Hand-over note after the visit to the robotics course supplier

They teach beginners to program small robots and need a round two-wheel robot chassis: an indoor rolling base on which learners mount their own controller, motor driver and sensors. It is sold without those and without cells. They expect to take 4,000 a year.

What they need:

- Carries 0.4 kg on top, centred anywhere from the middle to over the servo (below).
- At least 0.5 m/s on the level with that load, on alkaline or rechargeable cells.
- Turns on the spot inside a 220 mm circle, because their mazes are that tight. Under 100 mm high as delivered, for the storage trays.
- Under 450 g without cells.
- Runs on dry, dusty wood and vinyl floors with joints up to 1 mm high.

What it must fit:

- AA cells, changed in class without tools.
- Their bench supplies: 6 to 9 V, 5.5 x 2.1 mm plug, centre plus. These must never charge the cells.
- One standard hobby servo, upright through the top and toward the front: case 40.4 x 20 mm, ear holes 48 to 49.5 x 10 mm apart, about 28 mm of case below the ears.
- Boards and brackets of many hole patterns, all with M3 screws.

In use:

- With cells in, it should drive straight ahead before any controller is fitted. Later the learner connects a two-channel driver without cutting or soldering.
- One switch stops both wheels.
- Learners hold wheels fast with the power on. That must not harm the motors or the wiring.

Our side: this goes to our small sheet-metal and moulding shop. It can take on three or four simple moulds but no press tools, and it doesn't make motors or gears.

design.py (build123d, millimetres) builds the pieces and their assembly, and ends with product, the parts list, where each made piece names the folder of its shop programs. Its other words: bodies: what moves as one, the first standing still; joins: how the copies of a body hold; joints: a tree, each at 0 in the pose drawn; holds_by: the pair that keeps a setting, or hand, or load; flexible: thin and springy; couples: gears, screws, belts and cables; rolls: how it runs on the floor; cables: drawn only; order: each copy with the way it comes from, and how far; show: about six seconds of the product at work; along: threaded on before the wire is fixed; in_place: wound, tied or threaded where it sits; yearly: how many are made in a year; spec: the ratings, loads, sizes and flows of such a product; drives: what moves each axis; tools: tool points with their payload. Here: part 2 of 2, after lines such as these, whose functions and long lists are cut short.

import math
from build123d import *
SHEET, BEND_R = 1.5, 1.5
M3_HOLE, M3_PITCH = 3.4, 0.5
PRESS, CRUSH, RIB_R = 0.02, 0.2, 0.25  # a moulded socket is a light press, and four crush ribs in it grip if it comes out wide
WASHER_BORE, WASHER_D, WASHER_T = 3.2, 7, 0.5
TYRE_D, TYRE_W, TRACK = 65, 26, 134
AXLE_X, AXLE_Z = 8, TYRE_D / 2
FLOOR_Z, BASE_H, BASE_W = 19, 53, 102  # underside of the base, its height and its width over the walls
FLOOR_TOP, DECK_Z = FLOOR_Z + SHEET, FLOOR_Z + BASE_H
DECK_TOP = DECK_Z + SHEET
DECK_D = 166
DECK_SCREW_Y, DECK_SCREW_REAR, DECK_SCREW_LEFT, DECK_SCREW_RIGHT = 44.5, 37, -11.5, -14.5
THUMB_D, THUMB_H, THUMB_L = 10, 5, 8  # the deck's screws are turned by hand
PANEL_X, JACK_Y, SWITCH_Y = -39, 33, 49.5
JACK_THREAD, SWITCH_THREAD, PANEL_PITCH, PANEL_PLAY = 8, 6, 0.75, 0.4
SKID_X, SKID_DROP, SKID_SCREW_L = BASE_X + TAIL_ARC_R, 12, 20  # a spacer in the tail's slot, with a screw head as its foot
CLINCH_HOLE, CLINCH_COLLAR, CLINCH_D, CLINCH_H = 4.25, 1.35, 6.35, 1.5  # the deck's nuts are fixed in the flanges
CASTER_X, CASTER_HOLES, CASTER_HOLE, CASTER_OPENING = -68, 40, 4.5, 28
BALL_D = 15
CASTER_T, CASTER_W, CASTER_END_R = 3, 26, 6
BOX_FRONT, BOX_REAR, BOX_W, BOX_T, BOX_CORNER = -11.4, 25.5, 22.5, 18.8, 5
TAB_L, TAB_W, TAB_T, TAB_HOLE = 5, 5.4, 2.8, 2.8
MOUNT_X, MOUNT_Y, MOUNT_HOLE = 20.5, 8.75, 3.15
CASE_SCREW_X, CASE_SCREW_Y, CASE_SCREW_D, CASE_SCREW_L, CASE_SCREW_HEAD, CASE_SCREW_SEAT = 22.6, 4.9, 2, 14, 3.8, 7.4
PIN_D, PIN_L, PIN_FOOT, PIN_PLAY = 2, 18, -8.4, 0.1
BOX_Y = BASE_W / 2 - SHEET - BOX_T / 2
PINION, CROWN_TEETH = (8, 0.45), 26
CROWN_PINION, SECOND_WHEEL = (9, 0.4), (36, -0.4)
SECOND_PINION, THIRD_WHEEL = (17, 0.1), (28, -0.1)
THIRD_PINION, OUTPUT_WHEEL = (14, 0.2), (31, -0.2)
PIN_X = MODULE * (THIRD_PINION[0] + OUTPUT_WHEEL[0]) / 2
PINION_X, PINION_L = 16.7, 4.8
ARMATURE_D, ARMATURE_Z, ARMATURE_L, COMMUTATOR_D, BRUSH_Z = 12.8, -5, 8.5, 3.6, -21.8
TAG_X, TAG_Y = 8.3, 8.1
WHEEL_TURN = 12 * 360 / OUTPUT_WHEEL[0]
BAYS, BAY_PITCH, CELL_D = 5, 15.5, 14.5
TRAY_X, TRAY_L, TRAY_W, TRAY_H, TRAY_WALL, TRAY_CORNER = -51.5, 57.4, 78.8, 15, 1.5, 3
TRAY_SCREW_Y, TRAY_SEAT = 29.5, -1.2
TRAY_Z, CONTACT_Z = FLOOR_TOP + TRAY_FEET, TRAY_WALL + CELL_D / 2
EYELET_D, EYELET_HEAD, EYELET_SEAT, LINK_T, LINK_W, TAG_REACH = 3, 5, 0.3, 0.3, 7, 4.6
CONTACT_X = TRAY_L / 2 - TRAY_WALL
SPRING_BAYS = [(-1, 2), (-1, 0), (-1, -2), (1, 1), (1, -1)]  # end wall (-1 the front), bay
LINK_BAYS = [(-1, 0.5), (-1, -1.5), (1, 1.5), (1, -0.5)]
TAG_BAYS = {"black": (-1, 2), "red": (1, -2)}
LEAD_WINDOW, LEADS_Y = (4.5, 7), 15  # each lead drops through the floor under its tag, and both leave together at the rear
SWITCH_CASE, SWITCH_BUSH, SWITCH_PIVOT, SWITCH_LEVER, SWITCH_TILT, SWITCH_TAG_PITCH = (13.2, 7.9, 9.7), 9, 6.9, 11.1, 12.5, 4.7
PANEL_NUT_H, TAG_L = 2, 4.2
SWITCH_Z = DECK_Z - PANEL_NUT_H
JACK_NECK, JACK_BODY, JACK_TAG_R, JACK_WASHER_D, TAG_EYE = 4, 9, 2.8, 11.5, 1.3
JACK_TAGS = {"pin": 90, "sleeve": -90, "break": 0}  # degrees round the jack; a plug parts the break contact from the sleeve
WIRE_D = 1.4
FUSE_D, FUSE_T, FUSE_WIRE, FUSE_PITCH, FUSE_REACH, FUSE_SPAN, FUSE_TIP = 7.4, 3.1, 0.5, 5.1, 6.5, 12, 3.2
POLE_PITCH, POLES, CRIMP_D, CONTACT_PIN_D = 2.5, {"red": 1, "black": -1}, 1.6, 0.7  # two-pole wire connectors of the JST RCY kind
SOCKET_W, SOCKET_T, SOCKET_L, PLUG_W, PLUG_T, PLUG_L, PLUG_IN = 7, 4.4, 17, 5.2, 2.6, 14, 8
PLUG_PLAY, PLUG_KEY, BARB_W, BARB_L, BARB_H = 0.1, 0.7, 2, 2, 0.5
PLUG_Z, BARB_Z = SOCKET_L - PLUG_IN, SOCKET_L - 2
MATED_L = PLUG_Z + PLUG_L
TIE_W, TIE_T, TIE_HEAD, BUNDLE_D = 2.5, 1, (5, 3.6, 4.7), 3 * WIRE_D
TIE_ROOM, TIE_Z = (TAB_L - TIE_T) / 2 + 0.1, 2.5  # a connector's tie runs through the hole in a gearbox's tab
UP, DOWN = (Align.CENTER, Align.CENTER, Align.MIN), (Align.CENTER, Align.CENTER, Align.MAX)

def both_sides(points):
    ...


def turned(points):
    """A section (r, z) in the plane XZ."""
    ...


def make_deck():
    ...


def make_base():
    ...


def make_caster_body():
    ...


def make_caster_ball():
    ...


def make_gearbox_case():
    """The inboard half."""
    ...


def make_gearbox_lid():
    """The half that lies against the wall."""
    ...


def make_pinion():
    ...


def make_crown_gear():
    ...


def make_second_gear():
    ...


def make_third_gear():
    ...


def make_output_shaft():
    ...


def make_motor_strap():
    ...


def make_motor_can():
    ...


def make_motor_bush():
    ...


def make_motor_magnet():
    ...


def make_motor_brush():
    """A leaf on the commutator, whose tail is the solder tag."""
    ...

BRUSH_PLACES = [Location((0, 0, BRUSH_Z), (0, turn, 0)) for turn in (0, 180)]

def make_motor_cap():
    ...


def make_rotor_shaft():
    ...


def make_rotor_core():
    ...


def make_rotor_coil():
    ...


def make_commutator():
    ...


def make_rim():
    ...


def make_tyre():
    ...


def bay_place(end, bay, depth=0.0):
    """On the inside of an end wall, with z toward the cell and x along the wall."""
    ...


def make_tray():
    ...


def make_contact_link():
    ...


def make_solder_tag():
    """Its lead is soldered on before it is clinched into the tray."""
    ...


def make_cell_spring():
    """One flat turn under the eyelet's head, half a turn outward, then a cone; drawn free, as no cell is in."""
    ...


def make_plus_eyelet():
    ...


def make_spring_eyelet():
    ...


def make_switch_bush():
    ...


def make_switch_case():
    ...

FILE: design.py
def make_switch_tags():
    with BuildPart() as tags:
        with Locations((0, 0, -SWITCH_CASE[2])), GridLocations(SWITCH_TAG_PITCH, 0, 3, 1):
            Box(0.8, 2, TAG_L, align=DOWN)
        with Locations(Location((0, 0, TAG_EYE - TAG_L - SWITCH_CASE[2]), (0, 90, 0))):
            Cylinder(0.6, SWITCH_CASE[0], mode=Mode.SUBTRACT)
    return tags.part


def make_switch_lever():
    with BuildPart() as lever:
        Sphere(2.15)
        Cone(1, 1.5, SWITCH_LEVER, align=UP)
        with Locations((0, 0, SWITCH_LEVER)):
            Sphere(1.5)
    return lever.part


def make_jack_shell():
    with BuildPart() as shell:
        Cylinder(JACK_THREAD / 2, JACK_NECK, align=UP)
        chamfer(shell.edges().group_by(Axis.Z)[-1], 0.3)
        Cylinder(JACK_THREAD / 2 + 1.2, 3, align=DOWN)
        Hole(2.85)  # takes a 5.5 x 2.1 plug
    return shell.part


def make_jack_core():
    with BuildPart() as core:
        with Locations((0, 0, -3)):
            Cylinder(JACK_THREAD / 2, JACK_BODY - 3, align=DOWN)
            Cylinder(2.85, 2.5, align=DOWN, mode=Mode.SUBTRACT)
    return core.part


def make_jack_contacts():
    with BuildPart() as contacts:
        with Locations((0, 0, -5.5)):
            Cylinder(1, 8.5, align=UP)
        fillet(contacts.edges().group_by(Axis.Z)[-1], 0.7)
        with Locations(*[Rot(0, 0, angle) * Pos(JACK_TAG_R, 0, -JACK_BODY) for angle in JACK_TAGS.values()]):
            Box(0.4, 2, TAG_L, align=DOWN)
            with Locations(Location((0, 0, TAG_EYE - TAG_L), (0, 90, 0))):
                Cylinder(0.6, 1, mode=Mode.SUBTRACT)
    return contacts.part


# ---- Standard parts

def pan_screw(d, length, head_d, head_h, point):
    with BuildPart() as screw:
        with BuildSketch(Plane.XZ):
            with BuildLine():
                Polyline((0, head_h), (0, -length), (point[0] / 2, -length), (d / 2, point[1] - length), (d / 2, 0), (head_d / 2, 0), (head_d / 2, 0.45 * head_h))
                ThreePointArc((head_d / 2, 0.45 * head_h), (0.42 * head_d, 0.78 * head_h), (0.25 * head_d, head_h))
                Line((0.25 * head_d, head_h), (0, head_h))
            make_face()
        revolve(axis=Axis.Z)
        wing = [(-0.29 * head_d, head_h), (-0.08 * head_d, 0.3 * head_h), (0.08 * head_d, 0.3 * head_h), (0.29 * head_d, head_h)]
        slot = extrude(turned(wing), amount=0.12 * d, both=True, mode=Mode.PRIVATE)
        with PolarLocations(0, 2, angular_range=180):
            add(slot, mode=Mode.SUBTRACT)  # cross recess
    return screw.part


def make_m3_screw(length):
    return pan_screw(3, length, 5.6, 2.4, (2.3, 0.36))


def make_case_screw():
    return pan_screw(CASE_SCREW_D, CASE_SCREW_L, CASE_SCREW_HEAD, 1.66, (0.4, 1.6))


def make_thumb_screw():
    with BuildPart() as screw:
        Cylinder(THUMB_D / 2, THUMB_H, align=UP)
        chamfer(screw.edges().filter_by(GeomType.CIRCLE), 0.4)
        with PolarLocations(THUMB_D / 2, 24):
            Cylinder(0.4, THUMB_H, align=UP, mode=Mode.SUBTRACT)  # grip
        Cylinder(1.5, THUMB_L, align=DOWN)
        chamfer(screw.edges().group_by(Axis.Z)[0], 0.3)
    return screw.part


def make_clinch_nut():
    """z = 0 is the underside of the sheet; the collar is drawn as clinched, with the sheet squeezed against it."""
    with BuildPart() as nut:
        Cylinder(CLINCH_D / 2, CLINCH_H, align=DOWN)
        Cylinder((CLINCH_HOLE + PRESS) / 2, CLINCH_COLLAR, align=UP)
        Hole(1.5)
    return nut.part


def make_nut(d, flats, height):
    with BuildPart() as nut:
        with BuildSketch():
            RegularPolygon(flats / 2, 6, major_radius=False)
        extrude(amount=height)
        edge = 0.06 * flats
        revolve(turned([(d / 2, 0), (flats / 2, 0), (0.6 * flats, edge), (0.6 * flats, height - edge), (flats / 2, height), (d / 2, height)]), Axis.Z, mode=Mode.INTERSECT)
    return nut.part


def make_washer(bore, diameter, thick=WASHER_T):
    with BuildPart() as washer:
        Cylinder(diameter / 2, thick, align=UP)
        Hole(bore / 2)
    return washer.part


def make_gear_pin():
    with BuildPart() as pin:
        Cylinder(PIN_D / 2, PIN_L, align=UP)
        chamfer(pin.edges().filter_by(GeomType.CIRCLE), 0.2)
    return pin.part


def cable_tie(bundle):
    """Drawn shut round that section of a bundle along z, its tail cut flush."""
    corner = bundle.bounding_box().max
    with BuildPart() as tie:
        with Locations((corner.X + TIE_T / 2, corner.Y + TIE_HEAD[1] / 2)):
            Box(*TIE_HEAD)
            fillet(tie.edges().filter_by(Axis.Y), TIE_T)
            fillet(tie.faces().sort_by(Axis.Y)[-1].edges(), TIE_T / 3)
            Box(2 * TIE_T, TIE_HEAD[1], TIE_W + 0.6, mode=Mode.SUBTRACT)
            Box(TIE_T, TIE_HEAD[1], TIE_W)
        with BuildSketch():
            add(bundle)
            offset(amount=TIE_T)
            add(bundle, mode=Mode.SUBTRACT)
        extrude(amount=TIE_W / 2, both=True)
    return tie.part


def make_cable_tie():
    with BuildSketch() as bundle:
        Circle(BUNDLE_D / 2)
        Rectangle(BUNDLE_D / 2, BUNDLE_D / 2, align=Align.MIN)
    return cable_tie(bundle.sketch)


def make_socket_tie(connectors):
    with BuildSketch() as bundle:
        with Locations((0, -SOCKET_T / 2 - TIE_ROOM)):
            Rectangle(SOCKET_W, connectors * SOCKET_T + TIE_ROOM, align=(Align.CENTER, Align.MIN))
        fillet(bundle.vertices().group_by(Axis.Y)[0], WIRE_D)
    return cable_tie(bundle.sketch)


def make_fuse():
    """Its legs are bent apart along x, and their tips lie along what they are soldered to."""
    with BuildPart() as fuse:
        with Locations((0, FUSE_REACH)):
            Cylinder(FUSE_D / 2, FUSE_T)
        fillet(fuse.edges().filter_by(GeomType.CIRCLE), 1)
        for side in (1, -1):
            tip, root = side * FUSE_SPAN / 2, side * FUSE_PITCH / 2
            with BuildLine() as leg:
                FilletPolyline((tip, 0, -side * FUSE_TIP), (tip, 0, 0), (root, 0, 0), (root, FUSE_REACH, 0), radius=0.6)
            with BuildSketch(Plane(leg.line @ 0, z_dir=leg.line % 0)):
                Circle(FUSE_WIRE / 2)
            sweep(path=leg.line)
    return fuse.part


# ---- Connectors, bought: the socket's leads enter at z = 0, and the plug comes from +z

def plug_outline(play):
    """Two bevelled corners let the plug in one way only."""
    with BuildSketch() as outline:
        Rectangle(PLUG_W + 2 * play, PLUG_T + 2 * play)
        chamfer(outline.vertices().group_by(Axis.Y)[0], PLUG_KEY)
    return outline.sketch


def make_socket_pin():
    with BuildPart() as pin:
        Cylinder(CRIMP_D / 2, PLUG_Z, align=UP)
        with Locations((0, 0, PLUG_Z / 2)):
            Cylinder(CRIMP_D / 2 + 0.2, 1)  # latches in the housing
        Cylinder(CONTACT_PIN_D / 2, BARB_Z, align=UP)
        chamfer(pin.edges().group_by(Axis.Z)[-1], 0.2)
    return pin.part


def make_socket_housing():
    with BuildPart() as housing:
        Box(SOCKET_W, SOCKET_T, SOCKET_L, align=UP)
        extrude(Pos(0, 0, PLUG_Z) * plug_outline(PLUG_PLAY), amount=PLUG_IN, mode=Mode.SUBTRACT)
        chamfer(housing.faces().sort_by(Axis.Z)[-1].inner_wires().edges(), 0.3)
        with Locations((0, SOCKET_T / 2, BARB_Z + PLUG_PLAY)):
            Box(BARB_W + 4 * PLUG_PLAY, SOCKET_T, BARB_L + 4 * PLUG_PLAY, align=DOWN, mode=Mode.SUBTRACT)  # window for the barb
        with GridLocations(POLE_PITCH, 0, 2, 1):
            add(make_socket_pin(), mode=Mode.SUBTRACT)
    return housing.part


def make_plug_contact():
    with BuildPart() as contact:
        with Locations((0, 0, 1)):
            Cylinder(CRIMP_D / 2, PLUG_L - 1, align=UP)
        with Locations((0, 0, PLUG_L - 3)):
            Cylinder(CRIMP_D / 2 + 0.2, 1)  # latches in the housing
        Cylinder(CONTACT_PIN_D / 2, PLUG_IN, align=UP, mode=Mode.SUBTRACT)
    return contact.part


def make_plug_housing():
    face, back = PLUG_T / 2, BARB_Z - PLUG_Z
    with BuildPart() as housing:
        extrude(plug_outline(0), amount=PLUG_L)
        chamfer(housing.edges().group_by(Axis.Z)[0], 0.3)
        with BuildSketch(Plane.YZ):
            Polygon((face, back - BARB_L), (face + BARB_H, back - BARB_H), (face, back), align=None)  # barb, ramped both ways
        extrude(amount=BARB_W / 2, both=True)
        with Locations((0, 0, PLUG_L)):
            Box(SOCKET_W, SOCKET_T, PLUG_L - PLUG_IN - PLUG_PLAY, align=DOWN)  # grip
        with GridLocations(POLE_PITCH, 0, 2, 1):
            Hole(CRIMP_D / 2)
            add(make_plug_contact(), mode=Mode.SUBTRACT)
    return housing.part


# ---- Places

SIDES = {"left": -1, "right": 1}
BOXES = [Location((AXLE_X, side * BOX_Y, AXLE_Z), (-90 * side, 0, 0)) for side in SIDES.values()]
MOTORS = [box * Plane((BOX_REAR, 0, 0), x_dir=(0, 1, 0), z_dir=(-1, 0, 0)).location for box in BOXES]
SHAFTS = [box * Rot(0, 0, WHEEL_TURN) for box in BOXES]
WHEELS = [shaft * Pos(0, 0, TRACK / 2 - BOX_Y) for shaft in SHAFTS]
FLIP = Rot(180, 0, 0)
TRAY = Pos(TRAY_X, 0, TRAY_Z)
DECK_SCREWS = [(DECK_SCREW_LEFT, -DECK_SCREW_Y), (DECK_SCREW_RIGHT, DECK_SCREW_Y), *both_sides([(DECK_SCREW_REAR, DECK_SCREW_Y)])]
CASTER_SCREWS, TRAY_SCREWS = both_sides([(CASTER_X, CASTER_HOLES / 2)]), both_sides([(TRAY_X, TRAY_SCREW_Y)])
MOUNTS = [box * Pos(x, y) for box in BOXES for x, y in both_sides([(MOUNT_X, MOUNT_Y)])]
PLUS_BAYS = [(-end, bay) for end, bay in SPRING_BAYS]
SWITCH, JACK = Pos(PANEL_X, SWITCH_Y, SWITCH_Z), Pos(PANEL_X, JACK_Y, DECK_Z)
JACK_EYE_Z, SWITCH_EYE_Z = DECK_Z - JACK_BODY - TAG_L + TAG_EYE, SWITCH_Z - SWITCH_CASE[2] - TAG_L + TAG_EYE
TRUNK_X, TRUNK_Y, TRUNK_Z, TIE_PITCH, LOOP_X, LOOP_R = -21, 25, 57, 5.5, 8, 7  # the deck's six leads run rearward, tied together, and loop back
LOOM_Y, LOOM_Z = 27.5, 46  # each motor's leads run inboard of its gearbox, over the bare shaft
SOCKET_X, SOCKET_Z = AXLE_X + BOX_FRONT - TAB_L - SOCKET_T / 2, AXLE_Z - TIE_Z  # and start at a socket that is tied upright to its tab
SOCKETS = [Location((SOCKET_X, side * BOX_Y, SOCKET_Z), (0, 0, 90)) for side in SIDES.values()]
SOCKETS.append(SOCKETS[-1] * Location((0, SOCKET_T, MATED_L), (0, 180, 0)))  # the holder's plug stands upward in the right one's tie
POLE_PLACES = [socket * Pos(way * POLE_PITCH / 2, 0) for socket in SOCKETS for way in POLES.values()]
TRUNK_TIES = [Plane((TRUNK_X + k * TIE_PITCH, TRUNK_Y, TRUNK_Z), x_dir=(0, 1, 0), z_dir=(1, 0, 0)).location for k in range(3)]
MAIN_FUSE = Location((PANEL_X, JACK_Y + JACK_TAG_R + 0.2 + (FUSE_WIRE + FUSE_SPAN) / 2, JACK_EYE_Z - 0.8), (0, 0, 90))  # from the jack's pin tag to the switch's middle tag
MOTOR_FUSES = [Location((AXLE_X, side * (LOOM_Y + WIRE_D / 2), LOOM_Z), (90 - 90 * side, 0, 0)) for side in SIDES.values()]

if __name__ == "__main__":
    case, lid, strap, gear_pin, case_screw = make_gearbox_case(), make_gearbox_lid(), make_motor_strap(), make_gear_pin(), make_case_screw()
    pinion, crown, second, third, shaft = make_pinion(), make_crown_gear(), make_second_gear(), make_third_gear(), make_output_shaft()
    can, bush, magnet, cap, brush = make_motor_can(), make_motor_bush(), make_motor_magnet(), make_motor_cap(), make_motor_brush()
    rotor_shaft, core, coil, commutator = make_rotor_shaft(), make_rotor_core(), make_rotor_coil(), make_commutator()
    rim, tyre, spring, link, tag = make_rim(), make_tyre(), make_cell_spring(), make_contact_link(), make_solder_tag()
    plus_eyelet, spring_eyelet, tie = make_plus_eyelet(), make_spring_eyelet(), make_cable_tie()
    screws = {length: make_m3_screw(length) for length in (8, 12, 25)}
    nut, washer, switch_nut = make_nut(3, 5.5, 2.4), make_washer(WASHER_BORE, WASHER_D), make_nut(SWITCH_THREAD, 8, PANEL_NUT_H)
    socket_housing, socket_pin, plug_housing, plug_contact = make_socket_housing(), make_socket_pin(), make_plug_housing(), make_plug_contact()
    fuse, thumb_screw, clinch_nut = make_fuse(), make_thumb_screw(), make_clinch_nut()
    assembly = Compound(children=[
        Pos(0, 0, FLOOR_Z) * make_base(),  # Base-1
        Pos(0, 0, DECK_Z) * make_deck(),  # Deck-1
        Pos(CASTER_X, 0, FLOOR_Z) * FLIP * make_caster_body(),  # Caster body-1
        Pos(CASTER_X, 0, BALL_D / 2) * make_caster_ball(),  # Caster ball-1
        *[box * FLIP * case for box in BOXES],  # Gearbox case
        *[box * lid for box in BOXES],  # Gearbox lid
        *[box * Pos(PIN_X, 0, PIN_FOOT) * gear_pin for box in BOXES],  # Gear pin
        *[box * Pos(PIN_X, 0) * crown for box in BOXES],  # Crown gear
        *[box * second for box in BOXES],  # Second gear
        *[box * Pos(PIN_X, 0) * third for box in BOXES],  # Third gear
        *[place * shaft for place in SHAFTS],  # Output shaft
        *[box * Pos(x, y, CASE_SCREW_SEAT) * case_screw for box in BOXES for x, y in both_sides([(CASE_SCREW_X, CASE_SCREW_Y)])],  # Case screw
        *[box * strap for box in BOXES],  # Motor strap
        *[motor * Pos(0, 0, BOX_REAR - PINION_X - PINION_L) * pinion for motor in MOTORS],  # Pinion
        *[motor * can for motor in MOTORS],  # Motor can
        *[motor * bush for motor in MOTORS],  # Motor bush
        *[motor * Rot(0, 0, turn) * magnet for motor in MOTORS for turn in (0, 180)],  # Motor magnet
        *[motor * cap for motor in MOTORS],  # Motor end cap
        *[motor * place * brush for motor in MOTORS for place in BRUSH_PLACES],  # Motor brush
        *[motor * rotor_shaft for motor in MOTORS],  # Rotor shaft
        *[motor * core for motor in MOTORS],  # Rotor core
        *[motor * Location((0, 0, ARMATURE_Z - ARMATURE_L / 2), (0, 0, turn)) * coil for motor in MOTORS for turn in (0, 120, 240)],  # Rotor coil
        *[motor * commutator for motor in MOTORS],  # Commutator
        *[wheel * rim for wheel in WHEELS],  # Rim
        *[wheel * tyre for wheel in WHEELS],  # Tyre
        TRAY * make_tray(),  # Holder tray-1
        *[TRAY * bay_place(*bay) * link for bay in LINK_BAYS],  # Contact link
        *[TRAY * bay_place(end, bay) * Rot(0, 0, 90 * end) * tag for end, bay in TAG_BAYS.values()],  # Solder tag
        *[TRAY * bay_place(*bay, LINK_T) * spring for bay in SPRING_BAYS],  # Cell spring
        *[TRAY * bay_place(*bay) * spring_eyelet for bay in SPRING_BAYS],  # Spring eyelet
        *[TRAY * bay_place(*bay) * plus_eyelet for bay in PLUS_BAYS],  # Plus eyelet
        SWITCH * make_switch_bush(),  # Switch bush-1
        SWITCH * make_switch_case(),  # Switch case-1
        SWITCH * make_switch_tags(),  # Switch terminals-1
        SWITCH * Location((0, 0, SWITCH_PIVOT), (0, -SWITCH_TILT, 0)) * make_switch_lever(),  # Switch lever-1
        *[Pos(PANEL_X, SWITCH_Y, z) * switch_nut for z in (SWITCH_Z, DECK_TOP)],  # Switch nut
        JACK * make_jack_shell(),  # Jack shell-1
        JACK * make_jack_core(),  # Jack core-1
        JACK * make_jack_contacts(),  # Jack terminals-1
        JACK * Pos(0, 0, SHEET) * make_washer(JACK_THREAD + 0.2, JACK_WASHER_D),  # Jack washer-1
        JACK * Pos(0, 0, SHEET + WASHER_T) * make_nut(JACK_THREAD, 10, PANEL_NUT_H),  # Jack nut-1
        *[Pos(x, y, FLOOR_TOP) * washer for x, y in CASTER_SCREWS],  # Washer
        *[Pos(x, y, FLOOR_TOP + WASHER_T) * screws[12] for x, y in CASTER_SCREWS],  # Caster screw
        *[mount * Pos(0, 0, BOX_T / 2 + SHEET) * screws[25] for mount in MOUNTS],  # Motor screw
        *[Pos(x, y, TRAY_Z + TRAY_SEAT) * screws[8] for x, y in TRAY_SCREWS],  # Holder screw
        *[Pos(x, y, DECK_TOP) * thumb_screw for x, y in DECK_SCREWS],  # Deck screw
        *[Pos(x, y, FLOOR_Z - CASTER_T) * FLIP * nut for x, y in CASTER_SCREWS],  # Nut
        *[mount * Pos(0, 0, -BOX_T / 2) * FLIP * nut for mount in MOUNTS],  # Nut
        *[Pos(x, y, FLOOR_Z) * FLIP * nut for x, y in TRAY_SCREWS],  # Nut
        *[Pos(x, y, DECK_Z - SHEET) * clinch_nut for x, y in DECK_SCREWS],  # Clinch nut
        Pos(SKID_X, 0, FLOOR_Z) * FLIP * make_washer(WASHER_BORE, WASHER_D, SKID_DROP),  # Skid spacer-1
        Pos(SKID_X, 0, FLOOR_Z - SKID_DROP) * FLIP * make_m3_screw(SKID_SCREW_L),  # Skid screw-1
        Pos(SKID_X, 0, FLOOR_TOP) * nut,  # Skid nut-1
        *[place * socket_housing for place in SOCKETS],  # Socket housing
        *[place * socket_pin for place in POLE_PLACES],  # Socket pin
        *[place * Pos(0, 0, PLUG_Z) * plug_housing for place in SOCKETS],  # Plug housing
        *[place * Pos(0, 0, PLUG_Z) * plug_contact for place in POLE_PLACES],  # Plug contact
        *[place * tie for place in TRUNK_TIES],  # Cable tie
        SOCKETS[0] * Pos(0, 0, TIE_Z) * make_socket_tie(1),  # Socket tie-1
        SOCKETS[1] * Pos(0, 0, TIE_Z) * make_socket_tie(2),  # Twin socket tie-1
        MAIN_FUSE * make_fuse(),  # Fuse-1
        *[place * fuse for place in MOTOR_FUSES],  # Motor fuse
    ])


def copies(name, count, unit=0):
    """The copies of a piece in the left (0) or the right (1) drive, or the first ones of any other."""
    return [f"{name}-{unit * count + k + 1}" for k in range(count)]


def armature(unit):
    return [c for name, count in (("Rotor shaft", 1), ("Rotor core", 1), ("Rotor coil", 3), ("Commutator", 1)) for c in copies(name, count, unit)]


def gear_motor(unit):
    single = ("Gearbox case", "Gearbox lid", "Gear pin", "Crown gear", "Second gear", "Third gear", "Output shaft", "Pinion", "Motor strap", "Motor can", "Motor bush", "Motor end cap")
    return [c for count, names in ((1, single), (2, ("Case screw", "Motor magnet", "Motor brush"))) for name in names for c in copies(name, count, unit)] + armature(unit)


def holder():
    counts = {"Holder tray": 1, "Contact link": len(LINK_BAYS), "Solder tag": len(TAG_BAYS), "Cell spring": BAYS, "Spring eyelet": BAYS, "Plus eyelet": BAYS}
    return [c for name, count in counts.items() for c in copies(name, count)]


def socket_parts(unit):
    return copies("Socket housing", 1, unit) + copies("Socket pin", 2, unit)


def plug_parts(unit):
    return copies("Plug housing", 1, unit) + copies("Plug contact", 2, unit)


def along_lever(length):
    return [-length * math.sin(math.radians(SWITCH_TILT)), 0, length * math.cos(math.radians(SWITCH_TILT))]


X, Y, Z, NX, NY, NZ = (1, 0, 0), (0, 1, 0), (0, 0, 1), (-1, 0, 0), (0, -1, 0), (0, 0, -1)
CELLS = len(SIDES)  # the cells' connector comes after the motors'
MOTOR_TAG_X = AXLE_X + BOX_REAR - BRUSH_Z
SWITCH_OUT = (PANEL_X - SWITCH_TAG_PITCH, SWITCH_Y - 1, SWITCH_EYE_Z)


def lead(colour, *points):
    """Through those places and directions; a point in the middle of each turn keeps it round."""
    run = []
    for at, way in points:
        at, way = Vector(at), Vector(way).normalized()
        if run and way.get_angle(run[-1][1]) > 60:
            start, heading = run[-1]
            handle = 0.4 * (at - start).length
            middle = Bezier(start, start + heading * handle, at - way * handle, at)
            run.append((middle @ 0.5, middle % 0.5))
        run.append((at, way))
    return {"d": WIRE_D, "finish": f"{colour} pvc", "through": [["frame", *[[round(v, 2) for v in vector] for vector in point]] for point in run]}


def pole(unit, colour, z):
    """A point in line with one pole of a connector."""
    return (SOCKETS[unit] * Pos(POLES[colour] * POLE_PITCH / 2, 0, z)).position


def jack_tag(name):
    """The rear edge of that tag."""
    angle = math.radians(JACK_TAGS[name])
    return PANEL_X + JACK_TAG_R * math.cos(angle) + (1 if angle else 0.2), JACK_Y + JACK_TAG_R * math.sin(angle), JACK_EYE_Z


def trunk(strand):
    """Along one of the six strands."""
    y, z = TRUNK_Y + WIRE_D * math.cos(strand * math.pi / 3), TRUNK_Z + WIRE_D * math.sin(strand * math.pi / 3)
    return [((x, y, z), X) for x in (TRUNK_X - TIE_W / 2, TRUNK_X + (len(TRUNK_TIES) - 1) * TIE_PITCH + TIE_W / 2)]


def holder_lead(colour):
    """From the holder's tag, along under its floor, and up into its plug."""
    (end, bay), apart, low = TAG_BAYS[colour], POLES[colour] * WIRE_D / 2, FLOOR_TOP + 1.2
    x, y, foot = TRAY_X + end * (CONTACT_X - LINK_T - WIRE_D / 2), bay * BAY_PITCH, pole(CELLS, colour, MATED_L)
    if colour == "red":
        under = [((x - 1, y + 6.5, low), Y), ((x - 5, LEADS_Y - 8, low), Y)]
    else:
        under = [((x + 6.5, y - 1, low), (1, -0.3, 0)), ((TRAY_X, LEADS_Y + 6, low), (1, -0.3, 0))]
    out = [((TRAY_X + TRAY_L / 2, LEADS_Y - apart, low), X), ((foot.X + apart, LEADS_Y + 8, low), Y), ((foot.X + apart, foot.Y - 8, low), Y)]
    return lead(colour, ((x, y, TRAY_Z + CONTACT_Z - TAG_REACH), NZ), *under, *out, (foot, Z))


def deck_lead(colour, start, strand, top):
    """Through the ties, and in a service loop down into a connector."""
    (_, (end, _)), side = trunk(strand), math.copysign(1, top.Y)
    inward = end[1] - TRUNK_Y
    loop = [((LOOP_X - LOOP_R, *end[1:]), X), ((LOOP_X - side * inward, TRUNK_Y + side * LOOP_R, end[2] + side), (0, side, 0.2 * side))]
    if side < 0:
        loop.append(((LOOP_X + 6 + inward, -LEADS_Y, end[2] - 3 + POLES[colour] * WIRE_D / 2), NY))
    over = (top.X + 8, top.Y, top.Z + 8 + SOCKET_X - top.X)
    return lead(colour, *start, *trunk(strand), *loop, (over, NX), (top, NZ))


def inlet_lead(colour):
    """From the jack's pin (red) or its break contact to the socket for the holder's plug."""
    tag, strand = {"red": ("pin", 1), "black": ("break", 2)}[colour]
    return deck_lead(colour, [(jack_tag(tag), (1, -0.3, 0))], strand, pole(CELLS, colour, 0))


def outlet_lead(unit, side, colour):
    """From the switch (red) or the jack's sleeve to the plug for a motor."""
    if colour == "red":
        start = [(SWITCH_OUT, (0, -1, -0.3)), ((PANEL_X + 3, JACK_Y + 4, TRUNK_Z - 3 + side * WIRE_D / 2), (1, -0.8, 0))]
    else:
        start = [(jack_tag("sleeve"), (1, -0.5 + 0.2 * side, -0.3 - 0.2 * side))]
    strand = {(1, "red"): 0, (1, "black"): 5, (-1, "red"): 4, (-1, "black"): 3}[side, colour]
    return deck_lead(colour, start, strand, pole(unit, colour, MATED_L))


def motor_leads(unit, side, colour):
    """From a motor's socket to its upper tag (red, by way of its fuse) or its lower one."""
    up, foot = POLES[colour], pole(unit, colour, 0)
    y = side * (LOOM_Y + up * WIRE_D / 2)
    rise = [(foot, NZ), ((foot.X + up * WIRE_D / 2, (foot.Y + y) / 2, foot.Z - abs(foot.Y - y) / 2), (0, -side, 0)), ((foot.X + up * WIRE_D, y, foot.Z), Z)]
    before, after = [((AXLE_X + end * FUSE_SPAN / 2, y, LOOM_Z), X) for end in (-1, 1)]
    between_nuts = ((AXLE_X + MOUNT_X + 1, side * (LOOM_Y + 1.5), AXLE_Z + up * WIRE_D), (1, 0, -0.2))
    tag = [((MOTOR_TAG_X - 8, side * (LOOM_Y + 2), AXLE_Z + up * WIRE_D), X), ((MOTOR_TAG_X, side * (BOX_Y - TAG_Y - WIRE_D / 2 - 0.15), AXLE_Z + up * TAG_X), (0, 0, up))]
    runs = [[*rise, before], [after, between_nuts, *tag]]
    return [lead(colour, *run) for run in (runs if colour == "red" else [runs[0] + runs[1]])]


SOCKET_TIES = ["Socket tie-1", "Twin socket tie-1"]
DRIVES = [(unit, name, side) for unit, (name, side) in enumerate(SIDES.items())]
MOTOR = "TT gear motor 1:48, brushed 130, 3-12 V (6-8 V advised), 250 rpm and 1 A stalled at 6 V, shaft on both sides"
HOLDER = "battery holder 5 x AA, 57.4 x 78.8 x 15, leads, 7.5 V"
TOGGLE = "miniature toggle switch MTS-102, M6, on-on, 3 A"
INLET = "DC barrel socket, panel 5.5 x 2.1, M8, three tags with break contact, 12 V 3 A"
TIE = "cable tie 2.5 x 100, nylon, 80 N"
SOCKET, PLUG = [f"wire connector JST RCY, 2 poles, keyed, 3 A, {half}" for half in ("socket with pins", "plug")]
STAGES = [("third gear", "wheel", "Third gear", "Output shaft", OUTPUT_WHEEL[0] / THIRD_PINION[0]),
          ("second gear", "third gear", "Second gear", "Third gear", THIRD_WHEEL[0] / SECOND_PINION[0]),
          ("crown gear", "second gear", "Crown gear", "Second gear", SECOND_WHEEL[0] / CROWN_PINION[0])]


def panel_thread(male, d, z0, z1, pitch=PANEL_PITCH):
    return [{"male": male, "d": d, "pitch": pitch, "from": [0, 0, z0], "to": [0, 0, z1]}]


product = {
    "name": "Round two-wheel robot chassis",
    "yearly": 4000,
    "pieces": {
        "Base": {"folder": "base", "material": "aluminium 5052-H32", "finish": "#1d1d1e paint"},
        "Deck": {"folder": "deck", "material": "aluminium 5052-H32", "finish": "#1d1d1e paint"},
        "Caster body": {"folder": "caster_body", "material": "acetal (POM)", "finish": "white plastic"},
        "Caster ball": {"bought": "BALL 15", "finish": "chrome"},
        "Gearbox case": {"bought": MOTOR, "material": "ABS", "finish": "#ddd22e plastic", "grams": 3.6},
        "Gearbox lid": {"bought": MOTOR, "material": "ABS", "finish": "#ddd22e plastic", "grams": 3.3},
        "Gear pin": {"bought": MOTOR, "material": "steel", "finish": "steel", "grams": 0.44},
        "Crown gear": {"bought": MOTOR, "material": "acetal (POM)", "finish": "white plastic", "grams": 0.4},
        "Second gear": {"bought": MOTOR, "material": "acetal (POM)", "finish": "white plastic", "grams": 0.8},
        "Third gear": {"bought": MOTOR, "material": "acetal (POM)", "finish": "white plastic", "grams": 0.5},
        "Output shaft": {"bought": MOTOR, "material": "acetal (POM)", "finish": "white plastic", "grams": 1.6},
        "Pinion": {"bought": MOTOR, "material": "acetal (POM)", "finish": "white plastic", "grams": 0.07},
        "Case screw": {"bought": MOTOR, "material": "steel", "finish": "zinc steel", "grams": 0.42},
        "Motor strap": {"bought": MOTOR, "material": "TPU", "finish": "clear", "grams": 0.45, "flexible": True},
        "Motor can": {"bought": MOTOR, "material": "steel", "finish": "zinc steel", "grams": 5.5},
        "Motor bush": {"bought": MOTOR, "material": "sintered bronze", "finish": "bronze", "grams": 0.3},
        "Motor magnet": {"bought": MOTOR, "material": "ferrite", "finish": "dark grey plastic", "grams": 2.2},
        "Motor end cap": {"bought": MOTOR, "material": "nylon", "finish": "#efebe0 plastic", "grams": 1},
        "Motor brush": {"bought": MOTOR, "material": "phosphor bronze", "finish": "copper", "grams": 0.04, "flexible": True},
        "Rotor shaft": {"bought": MOTOR, "material": "steel", "finish": "steel", "grams": 0.9},
        "Rotor core": {"bought": MOTOR, "material": "electrical steel", "finish": "steel", "grams": 3.8},
        "Rotor coil": {"bought": MOTOR, "material": "copper", "finish": "copper", "grams": 0.6},
        "Commutator": {"bought": MOTOR, "material": "copper", "finish": "copper", "grams": 0.3},
        "Rim": {"folder": "rim", "material": "ABS", "finish": "#141416 plastic"},
        "Tyre": {"folder": "tyre", "material": "rubber NR", "finish": "black rubber"},
        "Holder tray": {"bought": HOLDER, "material": "PP", "finish": "black plastic", "grams": 12},
        "Contact link": {"bought": HOLDER, "material": "brass", "finish": "nickel", "grams": 0.35},
        "Solder tag": {"bought": HOLDER, "material": "brass", "finish": "tinned", "grams": 0.08},
        "Cell spring": {"bought": HOLDER, "material": "spring steel", "finish": "nickel", "grams": 0.16, "flexible": True},
        "Spring eyelet": {"bought": HOLDER, "material": "brass", "finish": "nickel", "grams": 0.14},
        "Plus eyelet": {"bought": HOLDER, "material": "brass", "finish": "nickel", "grams": 0.16},
        "Switch bush": {"bought": TOGGLE, "material": "brass", "finish": "nickel", "grams": 2.1, "threads": panel_thread(True, SWITCH_THREAD, 0, SWITCH_BUSH)},
        "Switch case": {"bought": TOGGLE, "material": "thermoset plastic", "finish": "#1f62b8 plastic", "grams": 1.2},
        "Switch terminals": {"bought": TOGGLE, "material": "brass", "finish": "tinned", "grams": 0.18},

        "Switch lever": {"bought": TOGGLE, "material": "brass", "finish": "chrome", "grams": 0.9},
        "Switch nut": {"bought": "thin panel nut M6x0.75, hexagon 8, 2 thick, brass", "material": "brass", "finish": "nickel", "grams": 0.52, "threads": panel_thread(False, SWITCH_THREAD, 0, PANEL_NUT_H)},
        "Jack shell": {"bought": INLET, "material": "brass", "finish": "nickel", "grams": 2.3, "threads": panel_thread(True, JACK_THREAD, 0, JACK_NECK)},
        "Jack core": {"bought": INLET, "material": "nylon", "finish": "black plastic", "grams": 0.3},
        "Jack terminals": {"bought": INLET, "material": "brass", "finish": "nickel", "grams": 0.3},
        "Jack washer": {"bought": "panel washer 8.2 x 11.5 x 0.5, brass", "material": "brass", "finish": "nickel", "grams": 0.22},
        "Jack nut": {"bought": "thin panel nut M8x0.75, hexagon 10, 2 thick, brass", "material": "brass", "finish": "nickel", "grams": 0.62, "threads": panel_thread(False, JACK_THREAD, 0, PANEL_NUT_H)},
        "Washer": {"bought": "ISO7089 M3", "finish": "nickel"},
        # Plain screws and nuts, which run freely until they seat; those through plastic are drawn to 0.2 N m (about 330 N), but the skid's nylon screw only to 0.05 N m
        "Caster screw": {"bought": "ISO7045 M3x12", "finish": "nickel"},
        "Motor screw": {"bought": "ISO7045 M3x25", "finish": "nickel"},
        "Holder screw": {"bought": "ISO7045 M3x8", "finish": "nickel"},
        "Deck screw": {"bought": "thumb screw M3x8, knurled head 10 x 5, aluminium, red", "material": "aluminium 6061", "finish": "#b3261e paint", "grams": 1.2, "threads": panel_thread(True, 3, 0, -THUMB_L, M3_PITCH)},
        "Clinch nut": {"bought": "clinch nut M3 for sheet from 1.4 thick, hole 4.25, steel", "material": "steel", "finish": "zinc steel", "grams": 0.37, "threads": panel_thread(False, 3, -CLINCH_H, CLINCH_COLLAR, M3_PITCH)},
        "Skid spacer": {"bought": "round spacer 3.2 x 7 x 12, nylon", "material": "pa66", "finish": "black plastic", "grams": 0.4},
        "Skid screw": {"bought": "pan head screw M3x20, nylon", "material": "pa66", "finish": "black plastic", "grams": 0.2, "threads": panel_thread(True, 3, 0, -SKID_SCREW_L, M3_PITCH)},
        "Skid nut": {"bought": "ISO4032 M3", "finish": "nickel"},
        "Nut": {"bought": "ISO4032 M3", "finish": "nickel"},
        "Cable tie": {"bought": TIE, "material": "pa66", "finish": "black plastic", "grams": 0.3, "flexible": True},
        "Socket tie": {"bought": TIE, "material": "pa66", "finish": "black plastic", "grams": 0.3, "flexible": True},
        "Twin socket tie": {"bought": TIE, "material": "pa66", "finish": "black plastic", "grams": 0.3, "flexible": True},
        "Socket housing": {"bought": SOCKET, "material": "pa66", "finish": "black plastic", "grams": 0.4},
        "Socket pin": {"bought": SOCKET, "material": "brass", "finish": "tinned", "grams": 0.15},
        "Plug housing": {"bought": PLUG, "material": "pa66", "finish": "black plastic", "grams": 0.16},
        "Plug contact": {"bought": PLUG, "material": "phosphor bronze", "finish": "tinned", "grams": 0.2},
        "Fuse": {"bought": "resettable fuse PTC, 0.9 A hold, 1.8 A trip, 30 V, disc 7.4 x 3.1, legs 5.1 apart", "material": "epoxy", "finish": "#d8c23a plastic", "grams": 0.25},
        "Motor fuse": {"bought": "resettable fuse PTC, 0.4 A hold, 0.8 A trip, 60 V, 0.7 ohm, disc 7.4 x 3.1, legs 5.1 apart", "material": "epoxy", "finish": "#d8c23a plastic", "grams": 0.25},
    },
    "bodies": {
        "frame": ["Base-1"],
        **{f"{name} {body}": parts for unit, name, side in DRIVES for body, parts in (
            ("wheel", [f"{piece}-{unit + 1}" for piece in ("Output shaft", "Rim", "Tyre")]),
            *[(body, [f"{piece}-{unit + 1}"]) for body, _, piece, _, _ in STAGES],
            ("rotor", [*armature(unit), f"Pinion-{unit + 1}"]))},
        "caster ball": ["Caster ball-1"],
        "switch lever": ["Switch lever-1"],
    },
    "joins": [
        *[[f"Rim-{n}", f"Output shaft-{n}", "press"] for n in (1, 2)],
        *[[nut, "Base-1", "press"] for nut in copies("Clinch nut", 4)],
        *[[f"Tyre-{n}", f"Rim-{n}", "clamp"] for n in (1, 2)],  # the rubber beads are stretched into the rim's grooves and grip by their own tension
        *[[tie, f"{piece}-{n}", "tie"] for n, tie in enumerate(SOCKET_TIES, 1) for piece in ("Gearbox case", "Gearbox lid", "Socket housing")],
        ["Twin socket tie-1", f"Plug housing-{CELLS + 1}", "tie"],
        *[[f"Plug housing-{n}", f"Socket housing-{n}", "snap"] for n in (1, 2, 3)],
        ["Caster ball-1", "Caster body-1", "snap"],
        ["Fuse-1", "Jack terminals-1", "solder"],
        ["Fuse-1", "Switch terminals-1", "solder"],
    ],
    "joints": [
        *[{"name": f"{name} {body}", "type": "hinge", "on": "frame", "moves": f"{name} {body}", "at": [AXLE_X + along, side * BOX_Y, AXLE_Z], "axis": axis}
          for unit, name, side in DRIVES
          for body, along, axis in (("wheel", 0, NY), ("third gear", PIN_X, NY), ("second gear", 0, NY), ("crown gear", PIN_X, NY), ("rotor", BOX_REAR, X))],
        {"name": "caster", "type": "ball", "on": "frame", "moves": "caster ball", "at": [CASTER_X, 0, BALL_D / 2], "axis": NY},
        {"name": "switch", "type": "hinge", "on": "frame", "moves": "switch lever", "at": [PANEL_X, SWITCH_Y, SWITCH_Z + SWITCH_PIVOT], "axis": Y,
         "range": [0, 2 * SWITCH_TILT], "holds_by": ["Switch lever-1", "Switch bush-1"]},  # held by the switch's own over-centre spring
    ],
    "couples": [
        *[{"follows": f"{name} {body}", "drive": f"{name} {drive}", "ratio": -ratio, "between": [f"{a}-{unit + 1}", f"{b}-{unit + 1}"]}
          for unit, name, side in DRIVES for body, drive, a, b, ratio in STAGES],
        *[{"follows": f"{name} rotor", "drive": f"{name} crown gear", "ratio": -side * CROWN_TEETH / PINION[0], "between": [f"Pinion-{unit + 1}", f"Crown gear-{unit + 1}"]}
          for unit, name, side in DRIVES],
    ],
    # 0.7 mN m lasting and 3.6 mN m stalled at the rotor, through 47.4 to 1 and the losses of four greased plastic stages; the speed is that at rated load
    "drives": [{"joint": f"{name} wheel", "by": [f"Motor can-{unit + 1}", f"Rotor shaft-{unit + 1}"], "rated": 0.02, "peak": 0.08, "speed": 1500, "brake": False}
               for unit, name, side in DRIVES],
    "tools": [{"on": "Deck-1", "at": [-15, 0, DECK_TOP], "payload_kg": 0.4}],
    "rolls": {"along": NX, "wheels": [["left wheel", "Tyre-1"], ["right wheel", "Tyre-2"], ["caster.turn", "Caster ball-1"]]},
    # One rail: five AA cells in series, 7.5 V (6 V rechargeable), 0.5 A running, 1.6 A with both motors stalled, in 0.25 mm2 wire (4 A).
    # The kit is sold without cells or boards, so the holder stands empty, and the circuit is open until the buyer puts cells in.
    # Plus: holder, plug 3, the jack's pin tag, the 0.9 A fuse, the switch (3 A, cuts both drives), plugs 1 and 2.
    # Minus: holder, plug 3, the jack's break contact, its sleeve, plugs 1 and 2.
    # The jack takes a bench supply of 6 to 9 V, centre plus: its plug lifts the cells off the rail, so that nothing charges them, and it feeds through the same fuse.
    # Plugs 1 and 2 are the switched outlets. Drawn in the motors' sockets, they run it straight ahead; to steer and reverse, the buyer moves them
    # to the supply inputs of a dual driver and its controller, and plugs the driver's two outputs into the sockets.
    # Two more plugs and two more sockets, each on 200 mm leads with ferrules, come loose in the box for this; they are not drawn.
    # The deck lifts 50 mm on the loops of its leads, and comes off with the three plugs pulled.
    # Leads are crimped in the connectors, and soldered and sleeved at tags and fuses; solder and sleeves are not drawn
    "cables": [
        *[route(colour) for route in (holder_lead, inlet_lead) for colour in POLES],
        *[run for unit, name, side in DRIVES for colour in POLES for run in (outlet_lead(unit, side, colour), *motor_leads(unit, side, colour))],
    ],
    "order": [
        {"put": ["Base-1"]},
        {"put": copies("Clinch nut", 4), "from": NZ, "travel": 8},
        {"group": "caster", "steps": [{"put": ["Caster body-1"]}, {"put": ["Caster ball-1"], "from": NZ, "travel": 20}]},
        {"put": ["@caster"], "from": NZ, "travel": 20},
        {"put": copies("Washer", 2), "from": Z, "travel": 10},
        {"put": copies("Caster screw", 2), "from": Z, "travel": 20},
        {"put": copies("Nut", 2), "from": NZ, "travel": 20},
        {"put": ["Skid spacer-1"], "from": NZ, "travel": 20},
        {"put": ["Skid screw-1"], "from": NZ, "travel": 30},
        {"put": ["Skid nut-1"], "from": Z, "travel": 20},
        *[step for unit, name, side in DRIVES for step in (
            {"put": gear_motor(unit), "path": [[0, -side * 22, 0], [0, 0, 70]]},
            {"put": copies("Motor screw", 2, unit), "from": [0, side, 0], "travel": 30},
            {"put": copies("Nut", 2, unit + 1), "from": [0, -side, 0], "travel": 8})],
        {"put": holder(), "path": [[0, 0, 8], [-70, 0, 0]]},
        {"put": copies("Holder screw", 2), "from": Z, "travel": 30},
        {"put": copies("Nut", 2, 3), "from": NZ, "travel": 20},
        {"put": copies("Motor fuse", 2), "path": [[0, 0, 5], [80, 0, 0]]},  # the motors come with fuse and socket wired on, and the holder with its plug
        *[{"put": parts, "path": [[0, 0, 12], [-80, 0, 0]]} for parts in (socket_parts(0), socket_parts(1), plug_parts(CELLS))],
        {"put": SOCKET_TIES, "in_place": "tied"},
        *[step for unit, name, side in DRIVES for step in (
            {"group": f"{name} wheel", "steps": [{"put": [f"Rim-{unit + 1}"]}, {"put": [f"Tyre-{unit + 1}"], "from": [0, side, 0], "travel": 30}]},
            {"put": [f"@{name} wheel"], "from": [0, side, 0], "travel": 30})],
        {"group": "switch", "steps": [{"put": ["Switch bush-1", "Switch case-1", "Switch terminals-1", "Switch lever-1"]}, {"put": ["Switch nut-1"], "path": [[0, 0, SWITCH_BUSH], along_lever(12)]}]},
        {"group": "deck", "steps": [
            {"put": ["Deck-1"]},
            {"put": ["@switch"], "path": [[0, 0, -SWITCH_BUSH], along_lever(-12)]},
            {"put": ["Switch nut-2"], "path": [[0, 0, SWITCH_Z + SWITCH_BUSH - DECK_TOP], along_lever(12)]},
            {"put": ["Jack shell-1", "Jack core-1", "Jack terminals-1"], "from": NZ, "travel": 10},
            {"put": ["Jack washer-1"], "from": Z, "travel": 10},
            {"put": ["Jack nut-1"], "from": Z, "travel": 10},
            {"put": ["Fuse-1"], "from": NZ, "travel": 15},  # the deck's leads are soldered and tied on the bench
            {"put": copies("Cable tie", len(TRUNK_TIES)), "in_place": "tied"}]},
        {"put": ["@deck"], "from": Z, "travel": 30},
        {"put": copies("Deck screw", 4), "from": Z, "travel": 15},
        *[{"put": parts, "path": [[0, 0, PLUG_IN + 1], [0, -side * 30, 0], [100, 0, 0]]} for parts, side in ((socket_parts(CELLS), 1), (plug_parts(1), 1), (plug_parts(0), -1))],
    ],
    "show": [
        {"move": {"switch": 2 * SWITCH_TILT}, "seconds": 0.5},
        {"move": {"roll": 400}, "seconds": 5},
        {"move": {"switch": 0}, "seconds": 0.5},
    ],
    "spec": {"grams": 388, "size": [167, DECK_D, 89], "volts": 7.5, "watts": 3.75},
}
